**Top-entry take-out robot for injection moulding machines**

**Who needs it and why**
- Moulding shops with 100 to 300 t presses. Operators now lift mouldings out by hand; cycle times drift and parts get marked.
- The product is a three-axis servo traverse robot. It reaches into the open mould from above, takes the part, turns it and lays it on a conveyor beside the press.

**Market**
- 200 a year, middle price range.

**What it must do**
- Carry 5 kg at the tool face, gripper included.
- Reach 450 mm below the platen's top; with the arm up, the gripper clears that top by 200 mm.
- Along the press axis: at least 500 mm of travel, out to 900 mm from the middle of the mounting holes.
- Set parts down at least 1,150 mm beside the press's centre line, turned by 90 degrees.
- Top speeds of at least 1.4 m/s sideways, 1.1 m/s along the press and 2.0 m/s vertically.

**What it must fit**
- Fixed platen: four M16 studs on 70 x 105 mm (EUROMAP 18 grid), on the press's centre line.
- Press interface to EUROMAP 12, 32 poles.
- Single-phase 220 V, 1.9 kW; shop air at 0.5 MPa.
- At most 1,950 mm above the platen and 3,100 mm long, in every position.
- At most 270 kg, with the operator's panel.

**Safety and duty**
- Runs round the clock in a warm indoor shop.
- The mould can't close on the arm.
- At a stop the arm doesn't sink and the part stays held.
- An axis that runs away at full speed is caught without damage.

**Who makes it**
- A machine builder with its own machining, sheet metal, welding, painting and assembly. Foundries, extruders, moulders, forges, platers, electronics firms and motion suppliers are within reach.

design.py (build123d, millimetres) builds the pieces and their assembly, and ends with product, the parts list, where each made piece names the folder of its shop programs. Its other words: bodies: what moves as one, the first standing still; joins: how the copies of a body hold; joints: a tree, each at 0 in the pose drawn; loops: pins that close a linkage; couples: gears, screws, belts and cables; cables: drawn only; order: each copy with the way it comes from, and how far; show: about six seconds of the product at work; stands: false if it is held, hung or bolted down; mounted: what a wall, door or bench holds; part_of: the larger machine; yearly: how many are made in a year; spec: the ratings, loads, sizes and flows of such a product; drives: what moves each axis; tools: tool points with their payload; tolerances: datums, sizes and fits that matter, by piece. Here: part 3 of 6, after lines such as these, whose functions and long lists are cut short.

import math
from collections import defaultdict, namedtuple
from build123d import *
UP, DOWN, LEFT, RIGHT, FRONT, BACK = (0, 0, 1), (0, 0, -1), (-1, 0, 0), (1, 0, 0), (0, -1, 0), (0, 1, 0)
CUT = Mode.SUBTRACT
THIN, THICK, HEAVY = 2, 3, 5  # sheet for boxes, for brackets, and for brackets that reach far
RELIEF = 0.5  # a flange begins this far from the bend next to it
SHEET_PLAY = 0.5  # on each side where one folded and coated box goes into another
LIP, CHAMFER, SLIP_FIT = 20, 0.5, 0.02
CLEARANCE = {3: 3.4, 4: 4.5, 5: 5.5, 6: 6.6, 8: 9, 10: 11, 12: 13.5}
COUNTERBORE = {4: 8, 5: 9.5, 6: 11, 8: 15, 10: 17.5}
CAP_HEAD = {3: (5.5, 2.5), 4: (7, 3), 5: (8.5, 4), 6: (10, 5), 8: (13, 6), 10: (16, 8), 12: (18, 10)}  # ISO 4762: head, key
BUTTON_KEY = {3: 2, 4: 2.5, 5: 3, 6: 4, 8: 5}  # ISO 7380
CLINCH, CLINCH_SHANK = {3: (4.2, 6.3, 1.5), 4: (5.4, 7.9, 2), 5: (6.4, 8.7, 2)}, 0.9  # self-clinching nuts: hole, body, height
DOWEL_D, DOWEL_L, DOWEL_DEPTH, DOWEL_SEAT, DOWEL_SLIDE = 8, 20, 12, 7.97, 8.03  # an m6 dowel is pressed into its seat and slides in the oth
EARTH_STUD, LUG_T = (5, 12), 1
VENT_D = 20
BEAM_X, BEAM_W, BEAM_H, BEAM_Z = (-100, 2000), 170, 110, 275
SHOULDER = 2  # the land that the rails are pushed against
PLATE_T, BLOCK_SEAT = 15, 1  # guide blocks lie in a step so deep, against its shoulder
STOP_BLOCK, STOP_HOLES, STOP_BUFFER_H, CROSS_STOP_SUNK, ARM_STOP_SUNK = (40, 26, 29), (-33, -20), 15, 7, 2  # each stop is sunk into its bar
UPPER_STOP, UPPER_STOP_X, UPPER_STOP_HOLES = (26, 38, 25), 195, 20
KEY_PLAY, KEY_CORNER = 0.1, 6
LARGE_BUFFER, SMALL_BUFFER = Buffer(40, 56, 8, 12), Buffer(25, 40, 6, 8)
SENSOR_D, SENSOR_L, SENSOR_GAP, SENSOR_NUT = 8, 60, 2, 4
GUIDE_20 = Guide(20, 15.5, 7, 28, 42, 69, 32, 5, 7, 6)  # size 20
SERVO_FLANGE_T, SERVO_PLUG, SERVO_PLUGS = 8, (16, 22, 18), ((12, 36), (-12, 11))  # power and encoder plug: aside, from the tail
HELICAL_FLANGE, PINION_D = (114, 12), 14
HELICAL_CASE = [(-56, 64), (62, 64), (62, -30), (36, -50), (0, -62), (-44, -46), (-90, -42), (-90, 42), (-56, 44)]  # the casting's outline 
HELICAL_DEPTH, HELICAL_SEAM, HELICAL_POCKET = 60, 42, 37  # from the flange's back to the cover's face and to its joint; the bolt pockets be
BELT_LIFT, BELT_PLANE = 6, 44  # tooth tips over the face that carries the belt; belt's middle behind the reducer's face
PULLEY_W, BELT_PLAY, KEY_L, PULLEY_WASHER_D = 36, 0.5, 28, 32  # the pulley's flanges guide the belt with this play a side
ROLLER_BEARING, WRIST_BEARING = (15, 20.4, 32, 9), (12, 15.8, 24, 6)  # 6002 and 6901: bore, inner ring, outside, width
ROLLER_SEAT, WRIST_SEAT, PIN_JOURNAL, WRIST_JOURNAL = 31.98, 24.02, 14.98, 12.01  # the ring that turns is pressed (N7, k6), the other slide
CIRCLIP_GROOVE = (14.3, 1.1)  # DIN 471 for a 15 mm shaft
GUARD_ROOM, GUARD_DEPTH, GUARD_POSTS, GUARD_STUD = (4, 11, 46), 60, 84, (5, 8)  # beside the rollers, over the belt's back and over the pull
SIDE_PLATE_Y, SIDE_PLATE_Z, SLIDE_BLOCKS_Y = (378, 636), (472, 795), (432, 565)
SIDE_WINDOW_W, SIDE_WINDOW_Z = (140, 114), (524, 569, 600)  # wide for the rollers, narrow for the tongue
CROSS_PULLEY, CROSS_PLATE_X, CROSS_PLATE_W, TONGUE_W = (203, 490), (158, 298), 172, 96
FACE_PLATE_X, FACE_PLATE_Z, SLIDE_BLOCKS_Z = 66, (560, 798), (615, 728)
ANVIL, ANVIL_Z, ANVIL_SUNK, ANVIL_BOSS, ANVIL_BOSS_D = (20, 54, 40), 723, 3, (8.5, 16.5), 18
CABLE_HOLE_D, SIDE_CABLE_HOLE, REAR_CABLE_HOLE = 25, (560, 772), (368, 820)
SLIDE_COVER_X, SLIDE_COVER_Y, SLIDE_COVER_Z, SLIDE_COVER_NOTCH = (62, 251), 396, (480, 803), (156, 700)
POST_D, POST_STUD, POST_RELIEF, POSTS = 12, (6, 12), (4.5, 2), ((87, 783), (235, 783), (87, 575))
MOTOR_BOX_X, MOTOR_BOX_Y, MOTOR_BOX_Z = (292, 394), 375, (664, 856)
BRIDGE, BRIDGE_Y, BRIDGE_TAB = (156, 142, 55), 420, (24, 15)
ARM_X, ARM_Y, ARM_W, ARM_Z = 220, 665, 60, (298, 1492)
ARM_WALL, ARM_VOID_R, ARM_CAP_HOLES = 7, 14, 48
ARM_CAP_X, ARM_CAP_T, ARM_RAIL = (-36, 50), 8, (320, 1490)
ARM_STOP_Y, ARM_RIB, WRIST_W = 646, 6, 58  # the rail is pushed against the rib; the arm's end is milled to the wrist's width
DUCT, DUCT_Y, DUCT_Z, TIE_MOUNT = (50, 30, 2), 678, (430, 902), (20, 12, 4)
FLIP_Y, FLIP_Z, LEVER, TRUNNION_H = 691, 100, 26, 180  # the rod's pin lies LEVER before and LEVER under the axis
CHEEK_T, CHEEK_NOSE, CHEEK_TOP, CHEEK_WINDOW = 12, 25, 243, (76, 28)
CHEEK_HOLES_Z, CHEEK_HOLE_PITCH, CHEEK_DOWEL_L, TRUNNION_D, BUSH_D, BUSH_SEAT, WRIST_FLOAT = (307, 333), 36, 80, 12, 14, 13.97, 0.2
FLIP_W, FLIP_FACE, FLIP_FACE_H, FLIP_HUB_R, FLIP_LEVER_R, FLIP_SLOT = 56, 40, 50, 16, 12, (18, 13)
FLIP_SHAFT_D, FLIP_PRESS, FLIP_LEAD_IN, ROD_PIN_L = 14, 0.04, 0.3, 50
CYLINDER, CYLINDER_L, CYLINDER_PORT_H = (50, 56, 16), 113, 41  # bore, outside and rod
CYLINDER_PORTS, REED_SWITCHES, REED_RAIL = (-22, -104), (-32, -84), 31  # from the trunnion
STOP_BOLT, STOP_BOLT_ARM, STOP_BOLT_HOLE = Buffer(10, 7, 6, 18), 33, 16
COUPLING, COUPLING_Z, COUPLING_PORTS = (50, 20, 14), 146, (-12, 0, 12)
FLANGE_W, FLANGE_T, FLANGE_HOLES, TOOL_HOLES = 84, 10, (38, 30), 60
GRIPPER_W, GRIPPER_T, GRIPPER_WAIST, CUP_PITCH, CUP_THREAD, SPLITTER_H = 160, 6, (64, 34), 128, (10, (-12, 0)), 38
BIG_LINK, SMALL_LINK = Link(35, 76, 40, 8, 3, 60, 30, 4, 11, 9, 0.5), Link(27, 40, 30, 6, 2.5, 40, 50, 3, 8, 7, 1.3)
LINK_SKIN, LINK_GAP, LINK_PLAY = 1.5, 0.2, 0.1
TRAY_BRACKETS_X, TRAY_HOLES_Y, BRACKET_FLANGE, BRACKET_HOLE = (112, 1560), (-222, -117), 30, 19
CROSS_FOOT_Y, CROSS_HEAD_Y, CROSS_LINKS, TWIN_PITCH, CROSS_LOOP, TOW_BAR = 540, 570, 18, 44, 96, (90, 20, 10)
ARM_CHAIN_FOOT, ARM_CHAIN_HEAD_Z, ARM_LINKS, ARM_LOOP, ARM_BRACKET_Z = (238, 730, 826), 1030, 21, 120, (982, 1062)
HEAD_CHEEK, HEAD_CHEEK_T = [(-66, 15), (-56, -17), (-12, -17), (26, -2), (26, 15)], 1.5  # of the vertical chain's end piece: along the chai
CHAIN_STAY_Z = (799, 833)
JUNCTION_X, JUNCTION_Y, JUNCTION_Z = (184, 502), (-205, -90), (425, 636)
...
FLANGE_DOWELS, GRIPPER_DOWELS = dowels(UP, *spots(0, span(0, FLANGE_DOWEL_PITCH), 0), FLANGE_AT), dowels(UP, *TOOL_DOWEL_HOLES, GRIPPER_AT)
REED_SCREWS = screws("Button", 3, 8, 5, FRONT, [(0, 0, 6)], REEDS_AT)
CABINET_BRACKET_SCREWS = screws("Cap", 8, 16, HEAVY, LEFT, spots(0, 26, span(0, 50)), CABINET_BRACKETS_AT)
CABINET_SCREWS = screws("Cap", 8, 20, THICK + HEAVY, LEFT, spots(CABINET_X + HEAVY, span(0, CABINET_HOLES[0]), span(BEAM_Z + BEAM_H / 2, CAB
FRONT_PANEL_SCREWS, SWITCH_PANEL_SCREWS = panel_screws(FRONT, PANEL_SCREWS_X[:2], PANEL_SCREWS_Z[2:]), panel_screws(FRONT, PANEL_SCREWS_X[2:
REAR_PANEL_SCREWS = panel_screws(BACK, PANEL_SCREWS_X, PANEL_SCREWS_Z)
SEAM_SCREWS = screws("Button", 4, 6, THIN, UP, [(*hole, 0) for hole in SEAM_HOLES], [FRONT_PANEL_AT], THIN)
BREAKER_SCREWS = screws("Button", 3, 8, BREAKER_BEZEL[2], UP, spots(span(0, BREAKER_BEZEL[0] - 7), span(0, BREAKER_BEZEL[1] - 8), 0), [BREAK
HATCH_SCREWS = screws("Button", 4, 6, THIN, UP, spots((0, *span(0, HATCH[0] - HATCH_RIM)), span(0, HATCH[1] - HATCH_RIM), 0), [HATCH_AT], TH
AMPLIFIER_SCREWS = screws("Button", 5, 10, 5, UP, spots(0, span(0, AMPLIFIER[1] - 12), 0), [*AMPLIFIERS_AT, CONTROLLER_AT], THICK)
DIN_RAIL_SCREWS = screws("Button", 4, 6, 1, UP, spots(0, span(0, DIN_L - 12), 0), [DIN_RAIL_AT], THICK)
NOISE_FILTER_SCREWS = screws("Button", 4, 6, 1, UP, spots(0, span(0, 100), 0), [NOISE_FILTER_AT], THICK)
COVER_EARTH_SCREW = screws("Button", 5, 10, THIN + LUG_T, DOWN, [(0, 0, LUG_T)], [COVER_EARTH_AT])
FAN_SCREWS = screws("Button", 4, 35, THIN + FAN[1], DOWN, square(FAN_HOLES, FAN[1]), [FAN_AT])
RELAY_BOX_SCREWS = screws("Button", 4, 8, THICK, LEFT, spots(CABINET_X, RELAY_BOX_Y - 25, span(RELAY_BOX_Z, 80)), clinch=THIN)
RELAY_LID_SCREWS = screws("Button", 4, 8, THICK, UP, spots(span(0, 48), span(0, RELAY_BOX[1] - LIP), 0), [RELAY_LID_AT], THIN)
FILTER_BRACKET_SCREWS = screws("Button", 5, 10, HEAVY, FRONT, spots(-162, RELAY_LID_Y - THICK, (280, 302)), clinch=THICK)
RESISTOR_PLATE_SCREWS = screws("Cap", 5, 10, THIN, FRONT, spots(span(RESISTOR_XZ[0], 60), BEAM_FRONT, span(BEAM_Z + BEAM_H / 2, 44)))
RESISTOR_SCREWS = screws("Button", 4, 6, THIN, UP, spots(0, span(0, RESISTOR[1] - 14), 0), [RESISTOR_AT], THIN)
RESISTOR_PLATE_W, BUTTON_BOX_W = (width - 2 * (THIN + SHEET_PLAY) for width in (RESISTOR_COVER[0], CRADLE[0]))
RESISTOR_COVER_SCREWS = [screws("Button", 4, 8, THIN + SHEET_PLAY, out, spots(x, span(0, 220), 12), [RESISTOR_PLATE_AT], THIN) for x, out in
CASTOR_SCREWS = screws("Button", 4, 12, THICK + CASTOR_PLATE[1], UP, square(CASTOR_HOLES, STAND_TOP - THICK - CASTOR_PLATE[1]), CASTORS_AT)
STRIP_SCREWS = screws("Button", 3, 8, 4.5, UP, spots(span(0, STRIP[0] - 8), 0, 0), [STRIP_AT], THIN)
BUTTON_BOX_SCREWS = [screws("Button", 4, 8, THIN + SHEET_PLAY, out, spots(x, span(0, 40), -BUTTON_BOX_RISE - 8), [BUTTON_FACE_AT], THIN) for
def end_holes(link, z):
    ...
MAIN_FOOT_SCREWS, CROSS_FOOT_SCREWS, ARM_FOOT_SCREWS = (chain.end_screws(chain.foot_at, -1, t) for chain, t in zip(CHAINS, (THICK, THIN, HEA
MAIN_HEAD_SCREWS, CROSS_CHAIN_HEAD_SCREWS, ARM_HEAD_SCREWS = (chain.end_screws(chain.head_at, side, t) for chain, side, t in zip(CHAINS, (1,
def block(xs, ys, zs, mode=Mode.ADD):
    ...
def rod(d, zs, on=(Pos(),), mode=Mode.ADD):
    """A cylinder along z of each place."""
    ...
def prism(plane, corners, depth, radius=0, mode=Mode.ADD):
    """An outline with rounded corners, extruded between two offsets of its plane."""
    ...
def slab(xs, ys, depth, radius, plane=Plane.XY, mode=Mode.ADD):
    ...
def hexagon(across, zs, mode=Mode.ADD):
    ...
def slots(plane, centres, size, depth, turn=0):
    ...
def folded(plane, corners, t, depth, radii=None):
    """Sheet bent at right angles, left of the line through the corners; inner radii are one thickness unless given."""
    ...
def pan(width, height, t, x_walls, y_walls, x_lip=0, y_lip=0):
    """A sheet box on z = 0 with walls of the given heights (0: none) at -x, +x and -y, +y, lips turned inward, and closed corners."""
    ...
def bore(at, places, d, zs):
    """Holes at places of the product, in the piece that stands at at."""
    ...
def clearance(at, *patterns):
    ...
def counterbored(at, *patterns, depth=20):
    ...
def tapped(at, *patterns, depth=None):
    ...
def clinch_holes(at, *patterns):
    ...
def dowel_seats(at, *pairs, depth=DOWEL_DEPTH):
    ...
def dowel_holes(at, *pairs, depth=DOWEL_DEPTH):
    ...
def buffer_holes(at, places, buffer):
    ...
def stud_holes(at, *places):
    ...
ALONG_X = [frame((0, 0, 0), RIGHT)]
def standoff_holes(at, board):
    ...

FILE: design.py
def make_junction_box():
    walls = (extent(JUNCTION_Y),) * 2
    with BuildPart() as box:
        pan(extent(JUNCTION_X), extent(JUNCTION_Z), THIN, walls, walls, x_lip=LIP)
        bore(JUNCTION_AT, JUNCTION_GROMMETS_AT, GROMMET_HOLE, (-THIN, 0))
        bore(JUNCTION_AT, [AIR_INLET_AT, *(REGULATOR_AT * Pos(x, 0) for x in REGULATOR_PORTS)], SMALL_GROMMET_HOLE, (-THIN, 0))
        bore(JUNCTION_AT, TRAVERSE_SENSORS_AT, SENSOR_D + 0.5, (0, SENSOR_L))
        standoff_holes(JUNCTION_AT, IO_BOARD_SCREWS)
        clearance(JUNCTION_AT, JUNCTION_SCREWS, VALVE_SCREWS, EJECTOR_SCREWS, CHAIN_SHELF_SCREWS)
        clinch_holes(JUNCTION_AT, JUNCTION_LID_SCREWS, REGULATOR_SCREWS, BULKHEAD_SCREWS)
        stud_holes(JUNCTION_AT, JUNCTION_EARTH_AT)
    return box.part


def make_junction_lid():
    with BuildPart() as lid:
        slab(span(0, extent(JUNCTION_X)), span(0, extent(JUNCTION_Z)), (0, THIN), 3)
        clearance(JUNCTION_LID_AT, JUNCTION_LID_SCREWS)
    return lid.part


def make_chain_shelf():
    with BuildPart() as shelf:
        folded(Plane.XZ, [(52, 0), (0, 0), (0, -BRACKET_FLANGE)], THICK, span(0, BIG_LINK.width + 6))
        clearance(CHAIN_SHELF_AT, CHAIN_SHELF_SCREWS, MAIN_HEAD_SCREWS)
    return shelf.part


def make_fitting_plate():
    with BuildPart() as plate:
        folded(Plane.YZ, [(0, BULKHEAD[2]), (0, 0), (BULKHEAD[1], 0)], THIN, span(0, BULKHEAD[0]))
        rod(CLEARANCE[5], (-THIN, 0), FITTING_HOLES, CUT)
        clearance(BULKHEAD_AT, BULKHEAD_SCREWS)
    return plate.part


def circuit_board(size):
    with BuildPart() as board:
        block(span(0, size[0]), span(0, size[1]), (0, BOARD_T))
        with GridLocations(*less(size, 2 * BOARD_MARGIN), 2, 2):
            Hole(BOARD_HOLE / 2)
    return board.part


def make_io_board():
    return circuit_board(IO_BOARD)


def make_relay_board():
    return circuit_board(RELAY_BOARD)


# ---------------------------------------------------------------- made pieces: slide
def make_slide_side_plate():
    centre, (low, step, high), (wide, narrow) = CROSS_PULLEY[1] - SIDE_PLATE_Y[0], less(SIDE_WINDOW_Z, SIDE_PLATE_Z[0]), SIDE_WINDOW_W
    with BuildPart() as plate:
        slab((0, extent(SIDE_PLATE_Y)), (0, extent(SIDE_PLATE_Z)), (0, PLATE_T), 3)
        block((0, extent(SIDE_PLATE_Y)), (0, SIDE_SHOULDER), (PLATE_T - BLOCK_SEAT, PLATE_T), CUT)
        slab(span(centre, wide), (low, step), (0, PLATE_T), 8, mode=CUT)
        slab(span(centre, narrow), (low, high), (0, PLATE_T), 8, mode=CUT)
        dowel_seats(SIDE_PLATE_AT, CROSSWISE_PLATE_DOWELS, FACE_PLATE_DOWELS, VERTICAL_PLATE_DOWELS, depth=PLATE_T)
        counterbored(SIDE_PLATE_AT, SIDE_PLATE_SCREWS, CROSSWISE_PLATE_SCREWS, FACE_PLATE_SCREWS, VERTICAL_PLATE_SCREWS)
        bore(SIDE_PLATE_AT, CROSS_SENSORS_AT, SENSOR_D, (0, SENSOR_L))
        bore(SIDE_PLATE_AT, [frame((SIDE_X[0], *SIDE_CABLE_HOLE), RIGHT)], CABLE_HOLE_D, (0, PLATE_T))
    return plate.part


def make_slide_face_plate():
    with BuildPart() as plate:
        slab((0, SIDE_X[0] - FACE_PLATE_X), (0, extent(FACE_PLATE_Z)), (0, PLATE_T), 3)
        block((FACE_SHOULDER, SIDE_X[0] - FACE_PLATE_X), (0, extent(FACE_PLATE_Z)), (0, BLOCK_SEAT), CUT)
        slab(*ANVIL_KEY, (0, ANVIL_SUNK), KEY_CORNER, mode=CUT)
        counterbored(FACE_PLATE_AT, ARM_BLOCK_SCREWS)
        dowel_holes(FACE_PLATE_AT, FACE_PLATE_DOWELS)
        bore(FACE_PLATE_AT, POSTS_AT, POST_STUD[0], (-PLATE_T, 0))
        clearance(FACE_PLATE_AT, ANVIL_SCREWS)
        tapped(FACE_PLATE_AT, FACE_PLATE_SCREWS)
        tapped(FACE_PLATE_AT, HUB_SCREWS, depth=PLATE_T)
        bore(FACE_PLATE_AT, VERTICAL_SENSORS_AT, SENSOR_D, (0, SENSOR_L))
    return plate.part


def make_anvil():
    """Its boss carries the buffer for the arm's upper stop; the buffer of the lower stop lands under it."""
    with BuildPart() as anvil:
        with BuildSketch() as outline:
            Rectangle(*ANVIL[:2], align=(Align.CENTER, Align.MIN))
            with Locations(ANVIL_BOSS):
                Circle(ANVIL_BOSS_D / 2)
            fillet([v for v in outline.vertices() if abs(v.X - ANVIL[0] / 2) < 0.01 and 1 < v.Y < ANVIL[1] - 1], 8)
            fillet(outline.vertices().group_by(Axis.Y)[-1], 2)
        extrude(amount=ANVIL[2] / 2, both=True)
        tapped(ANVIL_AT, ANVIL_SCREWS)
        buffer_holes(ANVIL_AT, [ANVIL_BUFFER_AT], SMALL_BUFFER)
    return anvil.part


def make_cover_post():
    with BuildPart() as post:
        rod(POST_D, (0, POST_L))
        rod(POST_RELIEF[0], (-POST_RELIEF[1], 0))
        rod(POST_STUD[0], (-POST_STUD[1], -POST_RELIEF[1]))
        rims = post.edges().filter_by(GeomType.CIRCLE).group_by(Axis.Z)
        chamfer(rims[0] + rims[-1], CHAMFER)
        tapped(POSTS_AT[0], SLIDE_COVER_SCREWS)
    return post.part


def make_slide_cover():
    width, height, depth = extent(SLIDE_COVER_X), extent(SLIDE_COVER_Z), POST_L + PLATE_T + THIN
    with BuildPart() as cover:
        pan(width, height, THIN, (0, depth), (0, depth))
        slab((-width, middle(SLIDE_COVER_X) - SLIDE_COVER_NOTCH[0]), (-height, SLIDE_COVER_NOTCH[1] - middle(SLIDE_COVER_Z)), (0, THIN), 10, mode=CUT)
        clearance(SLIDE_COVER_AT, SLIDE_COVER_SCREWS)
    return cover.part


def make_motor_box():
    width, height = extent(MOTOR_BOX_X), extent(MOTOR_BOX_Z)
    with BuildPart() as box:
        pan(width, height, THICK, (SIDE_PLATE_Y[1] - MOTOR_BOX_Y, 0), (0, LIP))
        block((width / 2 - THIN, width / 2), (height / 2 - 3 * THICK, height / 2), (0, LIP), CUT)  # room for the lid's bend
        bore(MOTOR_BOX_AT, MOTOR_BOX_GROMMETS_AT, GROMMET_HOLE, (-THICK, 0))
        clearance(MOTOR_BOX_AT, MOTOR_BOX_SCREWS)
        clinch_holes(MOTOR_BOX_AT, MOTOR_LID_SCREWS[0], BRIDGE_SCREWS)
    return box.part


def make_motor_box_lid():
    length, height = SIDE_PLATE_Y[1] - MOTOR_BOX_Y, extent(MOTOR_BOX_Z)
    with BuildPart() as lid:
        folded(Plane.XZ, [(0, -height), (0, 0), (extent(MOTOR_BOX_X), 0)], THIN, (PLATE_T + 6 - length, 0))
        block((2 * THIN, extent(MOTOR_BOX_X)), (0, length), (0, THIN))
        bore(MOTOR_LID_AT, [MOTOR_LID_GROMMET_AT], GROMMET_HOLE, (-THIN, 0))
        clearance(MOTOR_LID_AT, *MOTOR_LID_SCREWS)
    return lid.part


def make_chain_bridge():
    """Reaches from the motor box over the crosswise chains and tows them."""
    length, depth, height = BRIDGE
    with BuildPart() as bridge:
        folded(Plane.YZ, [(depth, 0), (0, 0), (0, -height)], THICK, (2 * THICK + RELIEF, length))
        folded(Plane.XY, [(15, THICK), (0, THICK), (0, -BRIDGE_TAB[0])], THICK, (-height, -2 * THICK - 2))
        folded(Plane.XZ, [(15, 0), (0, 0), (0, -BRIDGE_TAB[0])], THICK, (-depth, height - depth))
        clearance(BRIDGE_AT, BRIDGE_SCREWS, CROSS_CHAIN_HEAD_SCREWS)
    return bridge.part


def make_tow_bar():
    with BuildPart() as bar:
        slab(span(0, TOW_BAR[0]), span(0, TOW_BAR[1]), (0, TOW_BAR[2]), 2)
        clearance(TOW_BAR_AT, CROSS_CHAIN_HEAD_SCREWS)
    return bar.part


def make_chain_stay():
    """Reaches round behind the vertical arm and holds the foot of its chain."""
    behind, end, knee, foot = ARM_BACK + 3 - SIDE_PLATE_Y[1], ARM_CHAIN_FOOT[1] + 25 - SIDE_PLATE_Y[1], 44, 98
    with BuildPart() as stay:
        folded(Plane.XY, [(0, end), (0, behind), (knee, behind), (knee, 0), (foot, 0)], HEAVY, span(0, extent(CHAIN_STAY_Z)))
        clearance(CHAIN_STAY_AT, CHAIN_STAY_SCREWS, ARM_FOOT_SCREWS)
    return stay.part


# ---------------------------------------------------------------- made pieces: vertical arm, wrist and gripper
def vertical_section(seat_stock=0):
    """The rail's seat is milled from seat_stock."""
    with BuildSketch() as section:
        RectangleRounded(ARM_W, ARM_W, 2)
        with Locations((GUIDE_20.rail_w / 2, -ARM_W / 2)):
            Rectangle(ARM_RIB, 2 * SHOULDER, align=(Align.MIN, Align.CENTER))
            if seat_stock:
                Rectangle(GUIDE_20.rail_w, 2 * seat_stock, align=(Align.MAX, Align.CENTER))
                Rectangle(2 * seat_stock, 2 * SHOULDER)
        RectangleRounded(ARM_W - 2 * ARM_WALL, ARM_W - 2 * ARM_WALL, ARM_VOID_R, mode=CUT)
    return section.sketch


def make_vertical_arm():
    with BuildPart() as arm:
        extrude(vertical_section(), extent(ARM_Z))
        for side in zip(span(0, ARM_W), span(0, WRIST_W)):
            block(side, span(0, ARM_W), (0, WRIST_LAP), CUT)
        block((-ARM_W / 2, ARM_STOP_SUNK - ARM_W / 2), span(0, ARM_W), LOWER_STOP_KEY, CUT)
        slab(*UPPER_STOP_KEY, (ARM_W / 2 - ARM_STOP_SUNK, ARM_W / 2), KEY_CORNER, Plane.XZ, CUT)
        bore(ARM_AT, CHEEK_DOWELS_AT, DOWEL_SEAT, span(0, ARM_W))
        tapped(ARM_AT, VERTICAL.grip_screws, VERTICAL.anchor_screws, stop_screws([LOWER_STOP_AT]), LEFT_CHEEK_SCREWS, RIGHT_CHEEK_SCREWS, depth=18)
        tapped(ARM_AT, ARM_RAIL_SCREWS, UPPER_STOP_SCREWS, ARM_CAP_SCREWS, DUCT_SCREWS, ARM_BRACKET_SCREWS)
    return arm.part


def make_upper_stop():
    """Lands on the anvil's buffer, and is the target of a limit sensor."""
    with BuildPart() as stop:
        slab(span(0, UPPER_STOP[0]), span(0, UPPER_STOP[1]), (0, UPPER_STOP[2]), 2)
        counterbored(UPPER_STOP_AT, UPPER_STOP_SCREWS)
    return stop.part


def make_arm_cap():
    with BuildPart() as cap:
        slab(ARM_CAP_X, (-ARM_W / 2 - GUIDE_20.rail_h, ARM_W / 2 + 2), (0, ARM_CAP_T), 3)
        clearance(ARM_CAP_AT, ARM_CAP_SCREWS, VERTICAL.adjuster)
    return cap.part


def make_tube_duct():
    with BuildPart() as duct:
        with BuildSketch():
            Rectangle(*DUCT[:2])
            Rectangle(*less(DUCT[:2], 2 * DUCT[2]), mode=CUT)
        extrude(amount=extent(DUCT_Z))
        counterbored(DUCT_AT, DUCT_SCREWS, depth=DUCT[0])  # the screws pass through the outer wall
        clearance(DUCT_AT, TIE_MOUNT_SCREW)
    return duct.part


def make_arm_chain_bracket():
    reach, end = ARM_CHAIN_FOOT[0] - ARM_LOOP + SMALL_LINK.height / 2 + THICK - ARM_LEFT, ARM_CHAIN_FOOT[1] + 25 - ARM_BACK
    with BuildPart() as bracket:
        folded(Plane.XY, [(0, -33), (0, 0), (reach, 0), (reach, end)], THICK, (0, extent(ARM_BRACKET_Z)))
        block((reach - THICK, reach + 2 * THICK), (-THICK, end), less((ARM_CHAIN_HEAD_Z - 6, ARM_BRACKET_Z[1]), ARM_BRACKET_Z[0]), CUT)  # room for the chain to bend
        clearance(ARM_BRACKET_AT, ARM_BRACKET_SCREWS, ARM_HEAD_SCREWS)
    return bracket.part


def make_right_wrist_cheek():
    front, back = less((ARM_FRONT, ARM_BACK), FLIP_Y)
    with BuildPart() as cheek:
        with BuildSketch(Plane.YZ) as outline:
            Polygon((front + 3, -CHEEK_NOSE), (CHEEK_NOSE, -CHEEK_NOSE), (CHEEK_NOSE, 50), (back, 110), (back, CHEEK_TOP), (front + 3, CHEEK_TOP), align=None)
            fillet(outline.vertices(), 8)
            with Locations((-LEVER, TRUNNION_H / 2)):
                SlotOverall(*CHEEK_WINDOW, rotation=90, mode=CUT)
            with Locations((-LEVER, TRUNNION_H)):
                Circle(BUSH_SEAT / 2, mode=CUT)
            Circle(WRIST_BEARING[2] / 2 - 2.5, mode=CUT)
        extrude(amount=CHEEK_T)
        rod(WRIST_SEAT, (0, WRIST_BEARING[3] + WRIST_FLOAT / 2), ALONG_X, CUT)
        rod(STOP_BOLT.thread, (-STOP_BOLT_HOLE, 0), [Pos(CHEEK_T / 2, 0, 0) * at for at in STOP_BOLTS], CUT)
        bore(RIGHT_CHEEK_AT, CHEEK_DOWELS_AT, DOWEL_SLIDE, (0, ARM_W))
        counterbored(RIGHT_CHEEK_AT, RIGHT_CHEEK_SCREWS)
    return cheek.part


def make_left_wrist_cheek():
    right = make_right_wrist_cheek()
    with BuildPart() as cheek:
        add(right)
        mirror(about=Plane.YZ, mode=Mode.REPLACE)
        tapped(LEFT_CHEEK_AT, COUPLING_SCREWS, depth=CHEEK_T)
    return cheek.part


def make_flip_bracket():
    """A bell crank: the rod end works in its fork, the tool flange sits on its face."""
    toe = -LEVER - FLIP_LEVER_R
    with BuildPart() as bracket:
        with BuildSketch(Plane.YZ) as outline:
            Polygon((toe, toe), (FLIP_FACE, -FLIP_FACE_H / 2), (FLIP_FACE, FLIP_FACE_H / 2), (-FLIP_HUB_R, FLIP_HUB_R), (toe, -FLIP_LEVER_R), align=None)
            fillet([v for v in outline.vertices() if v.X < 0], FLIP_LEVER_R)
            Circle(FLIP_SHAFT_D / 2, mode=CUT)
            with Locations((-LEVER, -LEVER)):
                Circle(DOWEL_SEAT / 2, mode=CUT)
        extrude(amount=FLIP_W / 2, both=True)
        block(span(0, FLIP_SLOT[0]), (toe, -FLIP_SLOT[1]), span(0, 2 * FLIP_FACE), CUT)
        tapped(FLIP_AT, FLANGE_SCREWS)
        dowel_seats(FLIP_AT, FLANGE_DOWELS)
    return bracket.part


def make_flip_shaft():
    with BuildPart() as shaft:
        Cylinder((FLIP_SHAFT_D + FLIP_PRESS) / 2, WRIST_W)
        chamfer(shaft.edges().filter_by(GeomType.CIRCLE), FLIP_LEAD_IN)
        Cylinder(WRIST_JOURNAL / 2, WRIST_W + 2 * WRIST_BEARING[3])
        rims = shaft.edges().filter_by(GeomType.CIRCLE).group_by(Axis.Z)
        chamfer(rims[0] + rims[-1], CHAMFER)
    return shaft.part

def make_tool_flange():
    with BuildPart() as flange:
        slab(span(0, FLANGE_W), span(0, FLANGE_W), (0, FLANGE_T), 4)
        counterbored(FLANGE_AT, FLANGE_SCREWS)
        tapped(FLANGE_AT, GRIPPER_SCREWS)
        dowel_holes(FLANGE_AT, FLANGE_DOWELS)
        dowel_seats(FLANGE_AT, GRIPPER_DOWELS)
    return flange.part


def make_gripper_plate():
    with BuildPart() as plate:
        with BuildSketch() as outline:
            Rectangle(GRIPPER_W, GRIPPER_W)
            with PolarLocations(GRIPPER_W / 2, 4):
                Rectangle(2 * GRIPPER_WAIST[1], GRIPPER_WAIST[0], mode=CUT)
            fillet(outline.vertices(), 12)
            with GridLocations(CUP_PITCH, CUP_PITCH, 2, 2):
                Circle(CLEARANCE[CUP_THREAD[0]] / 2, mode=CUT)
        extrude(amount=GRIPPER_T)
        bore(GRIPPER_AT, [SPLITTER_AT], 5, (-GRIPPER_T, 0))
        clearance(GRIPPER_AT, GRIPPER_SCREWS)
        dowel_holes(GRIPPER_AT, GRIPPER_DOWELS)
    return plate.part


# ---------------------------------------------------------------- made pieces: cabinet and what hangs beside it
def make_cabinet_bracket():
    (inner, web, outer), reach = CABINET_BRACKET_Y, CABINET_X + HEAVY - END_FACE_X
    with BuildPart() as bracket:
        folded(Plane.XY, [(0, inner), (0, web), (reach, web), (reach, outer)], HEAVY, span(0, BEAM_H))
        clearance(CABINET_BRACKETS_AT[0], CABINET_BRACKET_SCREWS, CABINET_SCREWS)
    return bracket.part


def make_cabinet_chassis():
    """Floor, mounting wall and gland shelf, with flanges for the hood's panels."""
    half, left, flange = CABINET_D / 2 - THIN - SHEET_PLAY, HOOD_R + 4 - CABINET_W, LIP + 2
    with BuildPart() as chassis:
        folded(Plane.XZ, [(-CABINET_W, HOOD_SEAM), (-CABINET_W, 0), (0, 0), (0, HOOD_SHELF), (HOOD_OUT - THIN - RELIEF, HOOD_SHELF)], THICK, span(0, 2 * (half - 2 * THICK - 2)), (HOOD_R - THICK, THICK, THICK))
        folded(Plane.YZ, [(-half, flange), (-half, 0), (half, 0), (half, flange)], THICK, (left, -flange - 6))
        folded(Plane.XY, [(-flange, -half), (0, -half), (0, half), (-flange, half)], THICK, (flange + 6, HOOD_SHELF - 14))
        slots(Plane.XY, spots(-100, list(range(-10, 150, 16)), 0), (90, 6), (0, THICK))  # air inlet
        bore(CABINET_AT, [TRUNK_GLAND_AT], TRUNK_GLAND_D + 0.5, (-THICK, 0))
        bore(CABINET_AT, GLANDS_AT, GLAND_D + 0.5, (-THICK, 0))
        bore(CABINET_AT, [RELAY_PORT_AT], RELAY_PORT_D, (-THICK, 0))
        clearance(CABINET_AT, CABINET_SCREWS, RELAY_BOX_SCREWS)
        clinch_holes(CABINET_AT, FRONT_PANEL_SCREWS, SWITCH_PANEL_SCREWS, REAR_PANEL_SCREWS, AMPLIFIER_SCREWS, DIN_RAIL_SCREWS, NOISE_FILTER_SCREWS)
        stud_holes(CABINET_AT, *CHASSIS_EARTHS_AT)
    return chassis.part


def make_cabinet_hood():
    with BuildPart() as hood:
        folded(Plane.XZ, [(HOOD_OUT, HOOD_SHELF), (HOOD_OUT, CABINET_H), (-CABINET_W, CABINET_H), (-CABINET_W, HOOD_SEAM + RELIEF)], THIN, span(0, CABINET_D - 2 * THIN), (THIN, HOOD_R - THIN))
        slab(span(0, HATCH[0] - 2 * HATCH_RIM), span(HATCH_Z - CABINET_Z, HATCH[1] - 2 * HATCH_RIM), (-CABINET_W, THIN - CABINET_W), 8, Plane.YZ, CUT)
        clinch_holes(CABINET_AT, HATCH_SCREWS)
    return hood.part


def make_cabinet_hatch():
    """Amplifiers, encoder batteries, breaker and terminals are reached through it."""
    with BuildPart() as hatch:
        slab(span(0, HATCH[0]), span(0, HATCH[1]), (0, THIN), 6)
        clearance(HATCH_AT, HATCH_SCREWS)
        stud_holes(HATCH_AT, HATCH_EARTH_AT)
    return hatch.part


def panel_outline():
    with BuildSketch() as outline:
        Polygon((0, 0), (0, HOOD_SHELF), (HOOD_OUT, HOOD_SHELF), (HOOD_OUT, CABINET_H), (-CABINET_W, CABINET_H), (-CABINET_W, 0), align=None)
        fillet(outline.vertices().group_by(Axis.X)[0], HOOD_R)
        fillet([v for v in outline.vertices() if v.X > -1], 2 * THIN)
    return outline.sketch


def make_cabinet_front_panel():
    with BuildPart() as panel:
        extrude(panel_outline(), THIN)
        block((SWITCH_PANEL[0] - RELIEF, 0), (0, SWITCH_PANEL[1] + RELIEF), (0, THIN), CUT)
        clearance(FRONT_PANEL_AT, FRONT_PANEL_SCREWS, SEAM_SCREWS)
    return panel.part


def make_switch_panel():
    """Stays on the chassis with main switch and breaker when the hood is lifted off."""
    with BuildPart() as panel:
        slab((SWITCH_PANEL[0], 0), (0, SWITCH_PANEL[1]), (0, THIN), THIN)
        bore(FRONT_PANEL_AT, [SWITCH_AT], STOP_BUTTON_D + 0.3, (-THIN, 0))  # IEC 60947-5-1 cut-out
        slab(span(BREAKER_XZ[0] - CABINET_X, BREAKER_BODY[0] + 1), span(BREAKER_XZ[1] - CABINET_Z, BREAKER_BODY[1] + 1), (0, THIN), 1, mode=CUT)
        clearance(FRONT_PANEL_AT, SWITCH_PANEL_SCREWS)
        clinch_holes(FRONT_PANEL_AT, BREAKER_SCREWS)
        stud_holes(FRONT_PANEL_AT, PANEL_EARTH_AT)
    return panel.part


def make_seam_strip():
    """Closes the seam between hood and switch panel from behind."""
    (x, y), (outer, inner, gap) = SWITCH_PANEL, SEAM_STRIP
    with BuildPart() as strip:
        prism(Plane.XY, [(x - outer, gap), (x + inner, gap), (x + inner, y - inner), (-gap, y - inner), (-gap, y + outer), (x - outer, y + outer)], (0, THIN), THIN)
        clinch_holes(SEAM_STRIP_AT, SEAM_SCREWS)
    return strip.part


def make_cabinet_rear_panel():
    with BuildPart() as panel:
        extrude(panel_outline(), THIN)
        slots(Plane.XY, spots(FAN_XZ[0] - CABINET_X, [FAN_XZ[1] - CABINET_Z + 9 * k for k in range(-3, 4)], 0), (58, 6), (0, THIN))  # fan outlet
        clearance(REAR_PANEL_AT, REAR_PANEL_SCREWS, FAN_SCREWS)
        stud_holes(REAR_PANEL_AT, HOOD_EARTH_AT)
    return panel.part


def make_relay_box():
    walls = (RELAY_BOX[2],) * 2
    with BuildPart() as box:
        pan(*RELAY_BOX[:2], THIN, walls, walls, y_lip=LIP)
        bore(RELAY_BOX_AT, [RELAY_PORT_AT], RELAY_PORT_D, (0, THIN))
        standoff_holes(RELAY_BOX_AT, RELAY_BOARD_SCREWS)
        clinch_holes(RELAY_BOX_AT, RELAY_BOX_SCREWS, RELAY_LID_SCREWS)
    return box.part


def make_relay_box_lid():
    with BuildPart() as lid:
        slab(span(0, RELAY_BOX[0]), span(0, RELAY_BOX[1]), (0, THICK), 3)
        clearance(RELAY_LID_AT, RELAY_LID_SCREWS)
        clinch_holes(RELAY_LID_AT, FILTER_BRACKET_SCREWS)
    return lid.part


def make_filter_bracket():
    back, half = RELAY_LID_Y - THICK - FILTER_AT_XYZ[1], 26
    with BuildPart() as bracket:
        folded(Plane.YZ, [(-half, 0), (back, 0), (back, 34)], HEAVY, (-half, half))
        prism(Plane.XZ, [(-86, -10), (-40, -10), (-40, 11), (-half, 11), (-half, 34), (-86, 34)], (-back, HEAVY - back))
        rod(FILTER_NECK + 0.5, (0, HEAVY), mode=CUT)
        clearance(FILTER_AT, FILTER_BRACKET_SCREWS)
    return bracket.part


def make_resistor_plate():
    with BuildPart() as plate:
        pan(RESISTOR_PLATE_W, RESISTOR_COVER[1] - 3 * THIN, THIN, (LIP, LIP), (0, 0))
        clearance(RESISTOR_PLATE_AT, RESISTOR_PLATE_SCREWS)
        clinch_holes(RESISTOR_PLATE_AT, RESISTOR_SCREWS, *RESISTOR_COVER_SCREWS)
        bore(RESISTOR_PLATE_AT, [RESISTOR_INLET_AT], SMALL_GROMMET_HOLE, (-THIN, 0))
        stud_holes(RESISTOR_PLATE_AT, RESISTOR_EARTH_AT)
    return plate.part


def make_resistor_cover():
    """Slotted below and on top: air rises past the braking resistor, and no finger reaches it."""
    (width, height, depth), (count, pitch) = RESISTOR_COVER, COVER_SLOTS
    with BuildPart() as cover:
        pan(width, height, THIN, (depth, depth), (depth, depth))
        slots(Plane.XZ, [((k - (count - 1) / 2) * pitch, depth / 2) for k in range(count)], COVER_SLOT, span(0, height), turn=90)
        clearance(RESISTOR_COVER_AT, *RESISTOR_COVER_SCREWS, COVER_EARTH_SCREW)
    return cover.part


# ---------------------------------------------------------------- made pieces: pendant stand
def make_stand_base():
    walls = (STAND_BASE[2],) * 2
    with BuildPart() as base:
        pan(*STAND_BASE[:2], THICK, walls, walls)
        bore(STAND_BASE_AT, [STAND_POST_AT], VENT_D, (-THICK, 0))
        clearance(STAND_BASE_AT, CASTOR_SCREWS)
    return base.part


def make_stand_weight():
    """Fills the base between the castors, and keeps the stand upright when a stop button is struck."""
    length, width, t = STAND_WEIGHT
    with BuildPart() as weight:
        with BuildSketch() as outline:
            Rectangle(length, width - 2 * STAND_WEIGHT_NOTCH)
            Rectangle(length - 2 * STAND_WEIGHT_NOTCH, width)
            fillet(outline.vertices(), 8)
        extrude(amount=t)
        bore(STAND_WEIGHT_AT, [STAND_POST_AT], STAND_POST[0], (-THICK - t, 0))
    return weight.part


def make_cradle_plate():
    with BuildPart() as plate:
        slab(span(0, CRADLE_PLATE[0]), span(0, CRADLE_PLATE[1]), (0, HEAVY), 10)
    return plate.part


def make_stand_post():
    d, wall = STAND_POST
    with BuildPart() as post:
        rod(d, (0, STAND_POST_L + d))
        Hole(d / 2 - wall)
        split(bisect_by=Plane(Pos(0, 0, STAND_POST_L) * Rot(CRADLE_TILT, 0, 0)), keep=Keep.BOTTOM)
    return post.part


def make_pendant_cradle():
    walls = (CRADLE[2],) * 2
    with BuildPart() as cradle:
        pan(*CRADLE[:2], THIN, walls, walls)
        bore(CRADLE_AT, CRADLE_GLANDS_AT, GLAND_D + 0.5, (-THIN, 0))
        clearance(CRADLE_AT, *BUTTON_BOX_SCREWS)
        clinch_holes(CRADLE_AT, STRIP_SCREWS)
    return cradle.part


def make_button_box():
    walls = (BUTTON_BOX[1],) * 2
    with BuildPart() as box:
        pan(BUTTON_BOX_W, BUTTON_BOX[0], THIN, walls, walls)
        bore(BUTTON_BOX_AT, BUTTONS_AT, BUTTON_D + 0.2, (-THIN, 0))  # IEC 60947-5-1 cut-outs
        bore(BUTTON_BOX_AT, [STOP_BUTTON_AT], STOP_BUTTON_D + 0.3, (-THIN, 0))
        clinch_holes(BUTTON_BOX_AT, *BUTTON_BOX_SCREWS)
    return box.part


# ---------------------------------------------------------------- bought pieces: fasteners, guides and drives
def make_screw(head, d, length):
    with BuildPart() as screw:
        if head == "Cap":
            rod(CAP_HEAD[d][0], (0, d))
            hexagon(CAP_HEAD[d][1], (0.45 * d, d), CUT)
        else:
            with BuildSketch(Plane.XZ):
                Polygon((0, 0), (0.95 * d, 0), (0.9 * d, 0.2 * d), (0.42 * d, 0.55 * d), (0, 0.55 * d), align=None)
            revolve(axis=Axis.Z)
            hexagon(BUTTON_KEY[d], (0.22 * d, d), CUT)
        rod(d, (-length, 0))
    return screw.part


def make_nut(d, across, height):
    with BuildPart() as nut:
        hexagon(across, (0, height))
        Hole(d / 2)
    return nut.part


def make_clinch_nut(d):
    hole, body, height = CLINCH[d]
    with BuildPart() as nut:
        rod(body, (0, height))
        rod(hole, (-CLINCH_SHANK, 0))
        Hole(d / 2)
    return nut.part


def make_earth_stud():
    with BuildPart() as stud:
        rod(EARTH_STUD[0], (0, EARTH_STUD[1]))
    return stud.part


def make_guard_post():
    with BuildPart() as post:
        hexagon(8, (0, GUARD_DEPTH))
        rod(GUARD_STUD[0], (-GUARD_STUD[1], 0))
        tapped(TRAVERSE.guard_posts[0], TRAVERSE.guard_screws)
    return post.part


def make_ring(inside, outside, height):
    with BuildPart() as ring:
        rod(outside, (0, height))
        Hole(inside / 2)
    return ring.part


def make_dowel(length):
    with BuildPart() as dowel:
        rod(DOWEL_D, (0, length))
        chamfer(dowel.edges().filter_by(GeomType.CIRCLE), 0.6)
    return dowel.part


def make_diamond_pin():
    """Its upper half is relieved to two lands, which lie across the line to its round partner."""
    with BuildPart() as pin:
        add(make_dowel(DOWEL_L))
        for s in (-1, 1):
            prism(Plane.XY, [(s * 0.6, -4.5), (s * 5, -4.5), (s * 5, 4.5), (s * 0.6, 4.5), (s * 3.4, 0)], (DOWEL_L / 2, DOWEL_L), mode=CUT)
    return pin.part


def make_circlip():
    with BuildPart() as clip:
        rod(19, (0, 1))
        Hole(CIRCLIP_GROOVE[0] / 2)
        block((0, 10), span(0, 2), (0, 1), CUT)
    return clip.part


def make_buffer(size):
    with BuildPart() as buffer:
        rod(size.d, (0, size.length))
        fillet(buffer.edges().sort_by(Axis.Z)[-1], size.d / 5)
        rod(size.thread, (-size.stud, 0))
        if size is STOP_BOLT:
            hexagon(size.d + 1, (0, 4))
    return buffer.part


def rail_outline(guide, play=0):
    half, top = guide.rail_w / 2 + play, guide.rail_h + play
    side = [(half, 0), (half, guide.rail_h - 10), (half - 2.5, guide.rail_h - 8), (half - 2.5, guide.rail_h - 6), (half, guide.rail_h - 4), (half, top)]
    return side + [(-y, z) for y, z in side[::-1]]


def make_rail(guide, ends):
    holes = [Pos(x - middle(ends), 0) for x in rail_holes(ends)]
    with BuildPart() as rail:
        prism(Plane.YZ, rail_outline(guide), span(0, extent(ends)))
        rod(guide.rail_hole, (0, guide.seat), holes, CUT)
        rod(COUNTERBORE[guide.screw], (guide.seat, guide.rail_h), holes, CUT)
    return rail.part


def make_guide_block(guide):
    with BuildPart() as runner:
        block(span(0, guide.length - 20), span(0, guide.width), (6, guide.height))
        slab(span(0, guide.width - 1), (6, guide.height - 1), span(0, guide.length), 2, Plane.YZ)  # ball returns and wipers
        prism(Plane.YZ, rail_outline(guide, 0.04), span(0, guide.length), mode=CUT)
        rod(guide.screw, (-guide.depth, 0), [Pos(p) for p in square(guide.holes, guide.height)], CUT)
    return runner.part


def tooth_outline(belt, play=0):
    """A belt tooth that points to -y from its root line."""
    root, tip = 0.32 * belt.pitch + play, 0.18 * belt.pitch + play
    return [(-root, 0.5), (-root, 0), (-tip, -belt.tooth - play), (tip, -belt.tooth - play), (root, 0), (root, 0.5)]


def make_belt(drive):
    belt, root = drive.belt, BELT_LIFT + drive.belt.tooth
    teeth = [((k + 0.5) * belt.pitch + x, root + y) for k in range(drive.length // belt.pitch) for x, y in tooth_outline(belt)[1:-1]]
    with BuildPart() as run:
        prism(Plane.XZ, [(0, BELT_LIFT + belt.thick), (0, root), *teeth, (drive.length, root), (drive.length, BELT_LIFT + belt.thick)], span(0, belt.width))
    return run.part


def make_belt_bight(drive):
    # The stretch of belt round rollers and pulley travels with the drive, and the straight run goes on beneath it
    belt, radius, rim = drive.belt, drive.radius, drive.belt.roller / 2
    back, roller = belt.thick - belt.tooth, Vector(drive.spread, -drive.drop)
    leave = math.degrees(math.atan2(roller.Y, roller.X) + math.acos((radius + back + rim) / roller.length))
    normal, down = Vector(1, 0).rotate(Axis.Z, leave), Vector(0, -1)
    root, outer = ([Vector(0, r), normal * r, roller - normal * s, roller + down * s] for r, s in ((radius, rim + back), (radius + back, rim)))
    wrapped = (90 - leave) / 360 * drive.teeth
    with BuildPart() as bight:
        with BuildSketch():
            with BuildLine():
                for top, leaves, meets, bottom in (root, outer):
                    TangentArc(top, leaves, tangent=(1, 0))
                    Line(leaves, meets)
                    TangentArc(meets, bottom, tangent=meets - leaves)
                Line(root[0], outer[0])
                Line(root[3], outer[3])
            make_face()
            on_pulley = [Rot(0, 0, -360 * k / drive.teeth) * Pos(0, radius) for k in range(int(wrapped) + 1)]
            on_leg = [Rot(0, 0, leave - 90) * Pos((k + 1 - wrapped % 1) * belt.pitch, radius) for k in range(int((root[2] - root[1]).length / belt.pitch))]
            with Locations(*on_pulley, *on_leg):
                Polygon(*tooth_outline(belt), align=None)
            mirror(about=Plane.YZ)
            with Locations((0, roller.Y - rim + 0.1)):
                Rectangle(4 * drive.spread, 2 * belt.thick, align=(Align.CENTER, Align.MAX), mode=CUT)
        extrude(amount=belt.width / 2, both=True)
    return bight.part


def keyway(reducer, zs, mode):
    block(span(0, reducer.key), span(reducer.shaft / 2 - 0.5, reducer.key), zs, mode)  # DIN 6885


def make_pulley(drive):
    belt, reducer, radius = drive.belt, drive.reducer, drive.radius
    with BuildPart() as pulley:
        with BuildSketch():
            Circle(radius)
            with Locations(*(Rot(0, 0, 360 * k / drive.teeth) * Pos(0, radius) for k in range(drive.teeth))):
                Polygon(*tooth_outline(belt, 0.1), align=None, mode=CUT)
        extrude(amount=PULLEY_W / 2, both=True)
        for flange in zip(span(0, belt.width + 2 * BELT_PLAY), span(0, PULLEY_W)):
            rod(2 * radius + 10, flange)
        Hole(reducer.shaft / 2)
        keyway(reducer, span(0, PULLEY_W), CUT)
    return pulley.part


def make_key(reducer):
    with BuildPart() as key:
        keyway(reducer, span(0, KEY_L), Mode.ADD)
    return key.part


def helical_casting():
    """One housing round wheel and pinion, with a cover and a pocket for each bolt of its flange."""
    width, t = HELICAL_FLANGE
    with BuildPart() as casting:
        with BuildSketch(Plane.XY.offset(t)) as outline:
            Polygon(*HELICAL_CASE[::-1], align=None)
            fillet(outline.vertices().filter_by_position(Axis.Y, -width, -HELICAL_POCKET).filter_by_position(Axis.X, -width / 2, width / 2), 50)
            fillet([v for v in outline.vertices() if (round(v.X, 2), round(v.Y, 2)) in HELICAL_CASE], 9)
        extrude(amount=HELICAL_DEPTH - t)
        fillet(casting.edges().group_by(Axis.Z)[-1], 6)
        with BuildSketch(Plane.XY.offset(HELICAL_SEAM)):
            Circle(width)
            add(offset(outline.sketch_local, -1, mode=Mode.PRIVATE), mode=CUT)
        extrude(amount=1, mode=CUT)
        for x, y, _ in square(2):
            slab(sorted((x * HELICAL_POCKET, x * width)), sorted((y * HELICAL_POCKET, y * width)), (t, HELICAL_DEPTH), 8, mode=CUT)
        slab((-width / 2, HELICAL_CASE[1][0]), (-width / 2, HELICAL_CASE[1][1]), (0, t), 12)
    return casting.part


def planetary_barrel(reducer):
    with BuildPart() as barrel:
        rod(reducer.body, (0, reducer.length - 24))
        fillet(barrel.edges().sort_by(Axis.Z)[-1], 5)
    return barrel.part


def make_reducer(drive):
    reducer, servo, inlet = drive.reducer, drive.servo, [Pos(drive.reducer.offset, 0)]
    housing = helical_casting() if reducer.offset else planetary_barrel(reducer)
    with BuildPart() as case:
        add(housing)
        rod(reducer.pilot - SLIP_FIT, (-PLATE_T + 3, 0))
        slab(span(reducer.offset, servo.flange), span(0, servo.flange), (14 if reducer.offset else reducer.length - 30, reducer.length), 6)
        if reducer.offset:
            clearance(drive.at, drive.reducer_screws)
        else:
            tapped(drive.at, drive.reducer_screws)
        rod(reducer.shaft + 8.1, (-PLATE_T, 16), mode=CUT)
        rod(gear_diameter(reducer) + 0.1, (15.95, 26.05), mode=CUT)
        rod(PINION_D + 0.1, (15.95, 27), inlet, CUT)
        rod(servo.shaft + 12.1, (26.05, reducer.length), inlet, CUT)
        rod(servo.pilot, (reducer.length - 4, reducer.length), inlet, CUT)
        tapped(drive.at, drive.motor_screws)
    return case.part


def gear_diameter(reducer):
    """Of the wheel or the planet carrier on the output shaft."""
    return -2 * reducer.offset - PINION_D - 0.4 if reducer.offset else reducer.body - 24


def make_reducer_output(drive):
    reducer = drive.reducer
    with BuildPart() as shaft:
        rod(gear_diameter(reducer), (16, 26))
        rod(reducer.shaft + 8, (PULLEY_W / 2 - BELT_PLANE, 16))
        rod(reducer.shaft, (1 - PULLEY_W / 2 - BELT_PLANE, 0))
        chamfer(shaft.edges().sort_by(Axis.Z)[0], 0.5)
        if not reducer.offset:
            rod(PINION_D + 0.4, (15.9, 26), mode=CUT)
        keyway(reducer, span(-BELT_PLANE, KEY_L), CUT)
        tapped(drive.at, drive.pulley_screw)
    return shaft.part


def motor_shaft(servo, top, mode):
    """The servo's shaft with its fitted key."""
    rod(servo.shaft, (-servo.shaft_l, top), mode=mode)
    block(span(0, 5), (0, servo.shaft / 2 + 2), (-servo.shaft_l, -5), mode)


def make_reducer_input(drive):
    with BuildPart() as pinion:
        rod(drive.servo.shaft + 12, (26.1 - drive.reducer.length, -5))
        rod(PINION_D, (16 - drive.reducer.length, -5))
        motor_shaft(drive.servo, 0, CUT)
    return pinion.part


def make_servo(servo):
    side, corners = span(0, servo.flange), [Pos(p) for p in square(servo.circle / math.sqrt(2))]
    with BuildPart() as case:
        rod(servo.flange - 8, (0, servo.length))  # ends as the encoder's cap
        fillet(case.edges().sort_by(Axis.Z)[-1], 7)
        slab(side, side, (0, servo.length - 24), 5)
        with Locations(*square(servo.flange, SERVO_FLANGE_T)):
            relief = servo.flange - servo.circle / math.sqrt(2) + 2 * servo.screw
            Box(relief, relief, servo.length, align=(Align.CENTER, Align.CENTER, Align.MIN), mode=CUT)
        rod(servo.pilot - SLIP_FIT, (-3, 0))
        for x, z in SERVO_PLUGS:
            block(span(x, SERVO_PLUG[0]), (0, servo.flange / 2 + SERVO_PLUG[1]), span(servo.length - z, SERVO_PLUG[2]))
        rod(CLEARANCE[servo.screw], (0, SERVO_FLANGE_T), corners, CUT)
        rod(servo.shaft + 0.1, (-3, servo.length - 12), mode=CUT)
        rod(servo.flange / 2 + 1, (15.95, 70.05), mode=CUT)
    return case.part


def make_servo_rotor(servo):
    with BuildPart() as rotor:
        motor_shaft(servo, servo.length - 14, Mode.ADD)
        rod(servo.flange / 2, (16, 70))
    return rotor.part


def make_chain_link(link, first=True, last=True):
    """A closed link from its socket at x = 0 to its pin; z points into the bend. A foot has no socket, a head no pin.

    The pivots lie behind the smooth side walls, near the inner face, so that the square ends open wedges outside a bend.
    """
    length, half, gap = link.pitch if first and last else link.end, link.height / 2, LINK_GAP
    notch, ear = (half - link.hinge) * math.tan(math.radians(link.fold / 2)) + gap, 2 * (half - link.hinge - 1)
    inside, skin = link.width / 2 - link.wall, link.width / 2 - LINK_SKIN
    split_at = (inside + skin) / 2
    jointed, plain = [(link.ease, -half), (gap, -half / 3), (gap, link.hinge), (notch, half)], [(RELIEF, -half), (RELIEF, half)]
    with BuildPart() as piece:
        prism(Plane.XZ, (jointed if first else plain)[::-1] + [(length - x, z) for x, z in (jointed if last else plain)], span(0, link.width))
        block((0, length), span(0, 2 * inside), span(0, link.height - 2 * link.cover), CUT)
        sockets, pins = ([frame((x, 0, link.hinge), side) for side in (FRONT, BACK)] for x in (0, length))
        if first:
            rod(ear + 2 * gap, (inside, split_at), sockets, CUT)
            rod(ear, (split_at, skin - LINK_PLAY), sockets)
            rod(link.pin + 2 * LINK_PLAY, (split_at, skin - LINK_PLAY), sockets, CUT)
        if last:
            rod(ear + 2 * gap, (split_at - LINK_PLAY, skin), pins, CUT)
            rod(ear, (inside, split_at - LINK_PLAY), pins)
            rod(link.pin, (inside, skin - gap), pins)
        if not (first and last):
            rod(link.screw, span(0, link.height), [Pos(p) for p in end_holes(link, 0)], CUT)
    return piece.part


def make_long_chain_head():
    """Its tapered cheeks steady the last two links of the standing chain; the tubes are tied to its tongue."""
    link, (*_, knee, tip, heel) = SMALL_LINK, HEAD_CHEEK
    end, room = make_chain_link(link, last=False), span(0, link.width + 2 * SHEET_PLAY)
    with BuildPart() as head:
        prism(Plane.XZ, HEAD_CHEEK, span(0, extent(room) + 2 * HEAD_CHEEK_T))
        block((HEAD_CHEEK[0][0], link.wall), room, span(0, 2 * link.height), CUT)
        block((0, link.end), span(0, link.width), span(0, 2 * link.height), CUT)
        add(end)
        floor = heel[1] - link.cover
        prism(Plane.XZ, [knee, (link.end, knee[1]), (link.end, floor), (tip[0], floor), tip], room, mode=CUT)
    return head.part


# ---------------------------------------------------------------- bought pieces: air
def make_flip_cylinder():
    piston, outside, stem = CYLINDER
    with BuildPart() as barrel:
        slab(span(0, WRIST_W - 0.4), span(0, outside + 1), span(0, 26), 4)
        rod(TRUNNION_D - 0.05, span(0, WRIST_W + 2 * CHEEK_T), ALONG_X)
        rod(outside, (-CYLINDER_L, 0))
        rod(28, (-CYLINDER_L - 6, 0))
        rod(12, (0, CYLINDER_PORT_H), [frame((0, 0, z), BACK) for z in CYLINDER_PORTS])  # speed controllers
        block(span(0, 10), (-REED_RAIL, 0), (-105, -18))  # rail for the reed switches
        tapped(CYLINDER_AT, REED_SCREWS, depth=5)
        rod(piston, (-97, -19), mode=CUT)
        rod(stem + 0.1, (-CYLINDER_L - 6, -97), mode=CUT)
    return barrel.part


def make_flip_rod():
    eye = [frame((0, 0, -TRUNNION_H - LEVER), RIGHT)]
    with BuildPart() as piston:
        rod(CYLINDER[0] - 0.1, (-93, -75))
        rod(CYLINDER[2], (-176, -93))
        hexagon(14, (-182, -176))
        rod(12, (-198, -182))
        rod(22, span(0, FLIP_SLOT[0] - 0.4), eye)
        rod(DOWEL_D + 0.05, span(0, FLIP_SLOT[0]), eye, CUT)
    return piston.part


def make_reed_switch():
    with BuildPart() as switch:
        slab(span(0, 8), (-REED_SCREWS.grip, 0), span(0, 22), 1)
        clearance(REEDS_AT[0], REED_SCREWS)
    return switch.part

def make_tool_coupling():
    """A jaw or sprue gripper and its part sensor are plugged in here."""
    length, height, depth = COUPLING
    with BuildPart() as coupling:
        slab(span(0, length), span(0, height), (0, depth), 2)
        ports = [frame((x, 0, depth / 2), BACK) for x in COUPLING_PORTS]
        rod(9, span(0, height + 12), ports)
        rod(4, (-height, -height / 2), ports, CUT)
        clearance(COUPLING_AT, COUPLING_SCREWS)
    return coupling.part


def make_tie_mount():
    """The tubes are tied to it where they enter the duct."""
    length, width, t = TIE_MOUNT
    with BuildPart() as mount:
        slab(span(0, length), span(0, width), (0, t), 2)
        slots(Plane.XY, spots(span(0, length - 7), 0, 0), (6, 2), (0, t), turn=90)
        tapped(TIE_MOUNT_AT, TIE_MOUNT_SCREW)
    return mount.part


def make_cup_stem():
    with BuildPart() as stem:
        rod(*CUP_THREAD)
        hexagon(14, (0, 22))
        rod(9, (0, 14), [frame((0, 0, 12), RIGHT)])
        rod(3, (10, 22), mode=CUT)
        rod(3, (0, 14), [frame((0, 0, 12), RIGHT)], CUT)
    return stem.part


def make_suction_cup():
    with BuildPart() as cup:
        with BuildSketch(Plane.XZ):
            Polygon((1.5, 22), (8, 22), (8, 27), (19, 31), (12, 35), (25, 42), (24, 43), (8, 35), (14, 31), (1.5, 27), align=None)
        revolve(axis=Axis.Z)
    return cup.part


def make_vacuum_splitter():
    with BuildPart() as splitter:
        rod(22, (0, 20))
        rod(5, (-GRIPPER_T, 0))
    return splitter.part


def make_valve_manifold():
    length, depth, height = VALVE_BASE
    with BuildPart() as manifold:
        block(span(0, length), span(0, depth), (0, height))
        for x in VALVES_X:
            slab(span(x, 18), span(0, depth + 14), (height, VALVE_TOP), 2)
        tapped(VALVES_AT, VALVE_SCREWS)
    return manifold.part


def make_ejector():
    with BuildPart() as ejector:
        slab(span(0, 18), span(0, 64), (0, VALVE_TOP), 2)
        rod(14, (VALVE_TOP, VALVE_TOP + 24), [Pos(0, -20)])  # filter
        tapped(EJECTOR_AT, EJECTOR_SCREWS)
    return ejector.part


def make_regulator():
    with BuildPart() as body:
        slab(span(0, REGULATOR[0]), span(0, REGULATOR[1]), (0, REGULATOR[2]), 4)
        slab(SHUT_OFF_X, span(0, REGULATOR[1] - 4), (REGULATOR[2], SHUT_OFF_TOP), 3)  # shut-off valve
        block((SHUT_OFF_X[0], 0), span(0, PRESSURE_SWITCH[1]), span(PRESSURE_SWITCH_Z, PRESSURE_SWITCH[2]))  # the pressure switch's port
        rod(10, (-9, 0), [REGULATOR_GAUGE], CUT)
        counterbored(REGULATOR_AT, REGULATOR_SCREWS, depth=SHUT_OFF_TOP)
    return body.part


def make_pressure_switch():
    length, width, height = PRESSURE_SWITCH
    with BuildPart() as switch:
        slab(span(0, width), span(0, height), (-length, 0), 2, Plane.YZ)
    return switch.part


def make_shut_off_head():
    length, width, height = SHUT_OFF_HEAD
    with BuildPart() as head:
        slab(span(0, length), span(0, width), (0, height), 4)
        chamfer(head.edges().group_by(Axis.Z)[-1], 1.5)
        rod(11, (0, width / 2 + 3), [frame((-5, 0, height / 2), FRONT)])
    return head.part


def make_silencer():
    with BuildPart() as silencer:
        rod(9, (0, 18))
        chamfer(silencer.edges().sort_by(Axis.Z)[-1], 1.5)
        hexagon(11, (0, 4))
    return silencer.part


def make_needle_valve():
    """Sets how softly the air comes on: stem, lock nut and knob."""
    with BuildPart() as needle:
        rod(10, (25, 32))
        chamfer(needle.edges().filter_by(GeomType.CIRCLE), 1)
        rod(4, (0, 25))
        rod(8, (0, 16))
        hexagon(11, (0, 5))
        hexagon(10, (16, 21))
    return needle.part


def make_knob(d, height):
    with BuildPart() as knob:
        rod(d, (0, height))
        chamfer(knob.edges().sort_by(Axis.Z)[-1], 2)
        rod(3, (height / 2, height), PolarLocations(d / 2 + 0.5, 12).locations, CUT)
    return knob.part


def make_shut_off_lever():
    with BuildPart() as lever:
        prism(Plane.XZ, [(-50, 1), (-28, 1), (-20, 8), (7, 10), (7, 22), (-20, 20), (-42, 20)], span(0, 12), 3)
        rod(10, (0, 12))
    return lever.part


def make_gauge():
    with BuildPart() as gauge:
        rod(40, (3, 18))
        rod(35, (16, 18), mode=CUT)
        hexagon(12, (0, 3))
        rod(10, (-7, 0))
        prism(Plane.XY, [(3, -5), (5, -3), (-10, 10)], (16, 17))  # pointer
        with Locations((0, 0, 16)), PolarLocations(14.5, 11, -45, 297):
            Box(3, 0.8, 0.6, mode=CUT)
    return gauge.part


def make_tube_fitting():
    with BuildPart() as fitting:
        hexagon(8, (0, 4))
        rod(8, (4, 12))
        rod(5, (-8, 0))
        Hole(1.25)
    return fitting.part


def make_hose_plug():
    with BuildPart() as plug:
        rod(18, (0, 24))  # ferrule
        hexagon(15, (24, 30))
        rod(12, (30, 48))
        rod(15, (0, 22), mode=CUT)
        Hole(3.5)
    return plug.part


def make_filter_regulator():
    with BuildPart() as body:
        slab(span(0, 54), span(0, 54), (-56, 0), 8)
        rod(FILTER_NECK, (0, 14))
        rod(20, (-50, 46), [frame((0, 0, -28), RIGHT)])  # inlet and outlet
        rod(22, (-62, -16), [Pos(-48, 0)])  # inlet elbow
        rod(10, (-9, 0), [FILTER_GAUGE], CUT)
        rod(*BOWL_THREAD, mode=CUT)
    return body.part


def make_filter_bowl():
    with BuildPart() as bowl:
        rod(46, (-130, -56))
        fillet(bowl.edges().sort_by(Axis.Z)[0], 10)
        rod(12, (-146, -130))
        rod(*BOWL_THREAD)
        rod(36, (-120, 0), mode=CUT)
        rod(6, (-112, -72), PolarLocations(24.5, 6).locations, CUT)
    return bowl.part


# ---------------------------------------------------------------- bought pieces: electrics and stand
def make_amplifier(finned=True):
    width, height, depth = AMPLIFIER
    with BuildPart() as unit:
        block(span(0, width), span(0, height), (0, 5))
        slab(span(0, width), span(0, height - 26), (5, depth - 14), 2)
        for k in range(7):
            block((-width / 2, -width / 2 + (12 if finned else 2)), span(0, height), span(20 + 14 * k, 8), CUT)
        for y in AMPLIFIER_SOCKETS:
            block(span(0, 16), span(y, 24), (depth - 14, depth))
        clearance(AMPLIFIERS_AT[0], AMPLIFIER_SCREWS)
    return unit.part


def make_din_rail():
    side = [(13.5, 0), (13.5, 6.5), (17.5, 6.5), (17.5, 7.5), (12.5, 7.5), (12.5, 1)]  # EN 60715, 35 x 7.5
    with BuildPart() as rail:
        prism(Plane.XZ, side + [(-x, z) for x, z in side[::-1]], span(0, DIN_L))
        clearance(DIN_RAIL_AT, DIN_RAIL_SCREWS)
    return rail.part
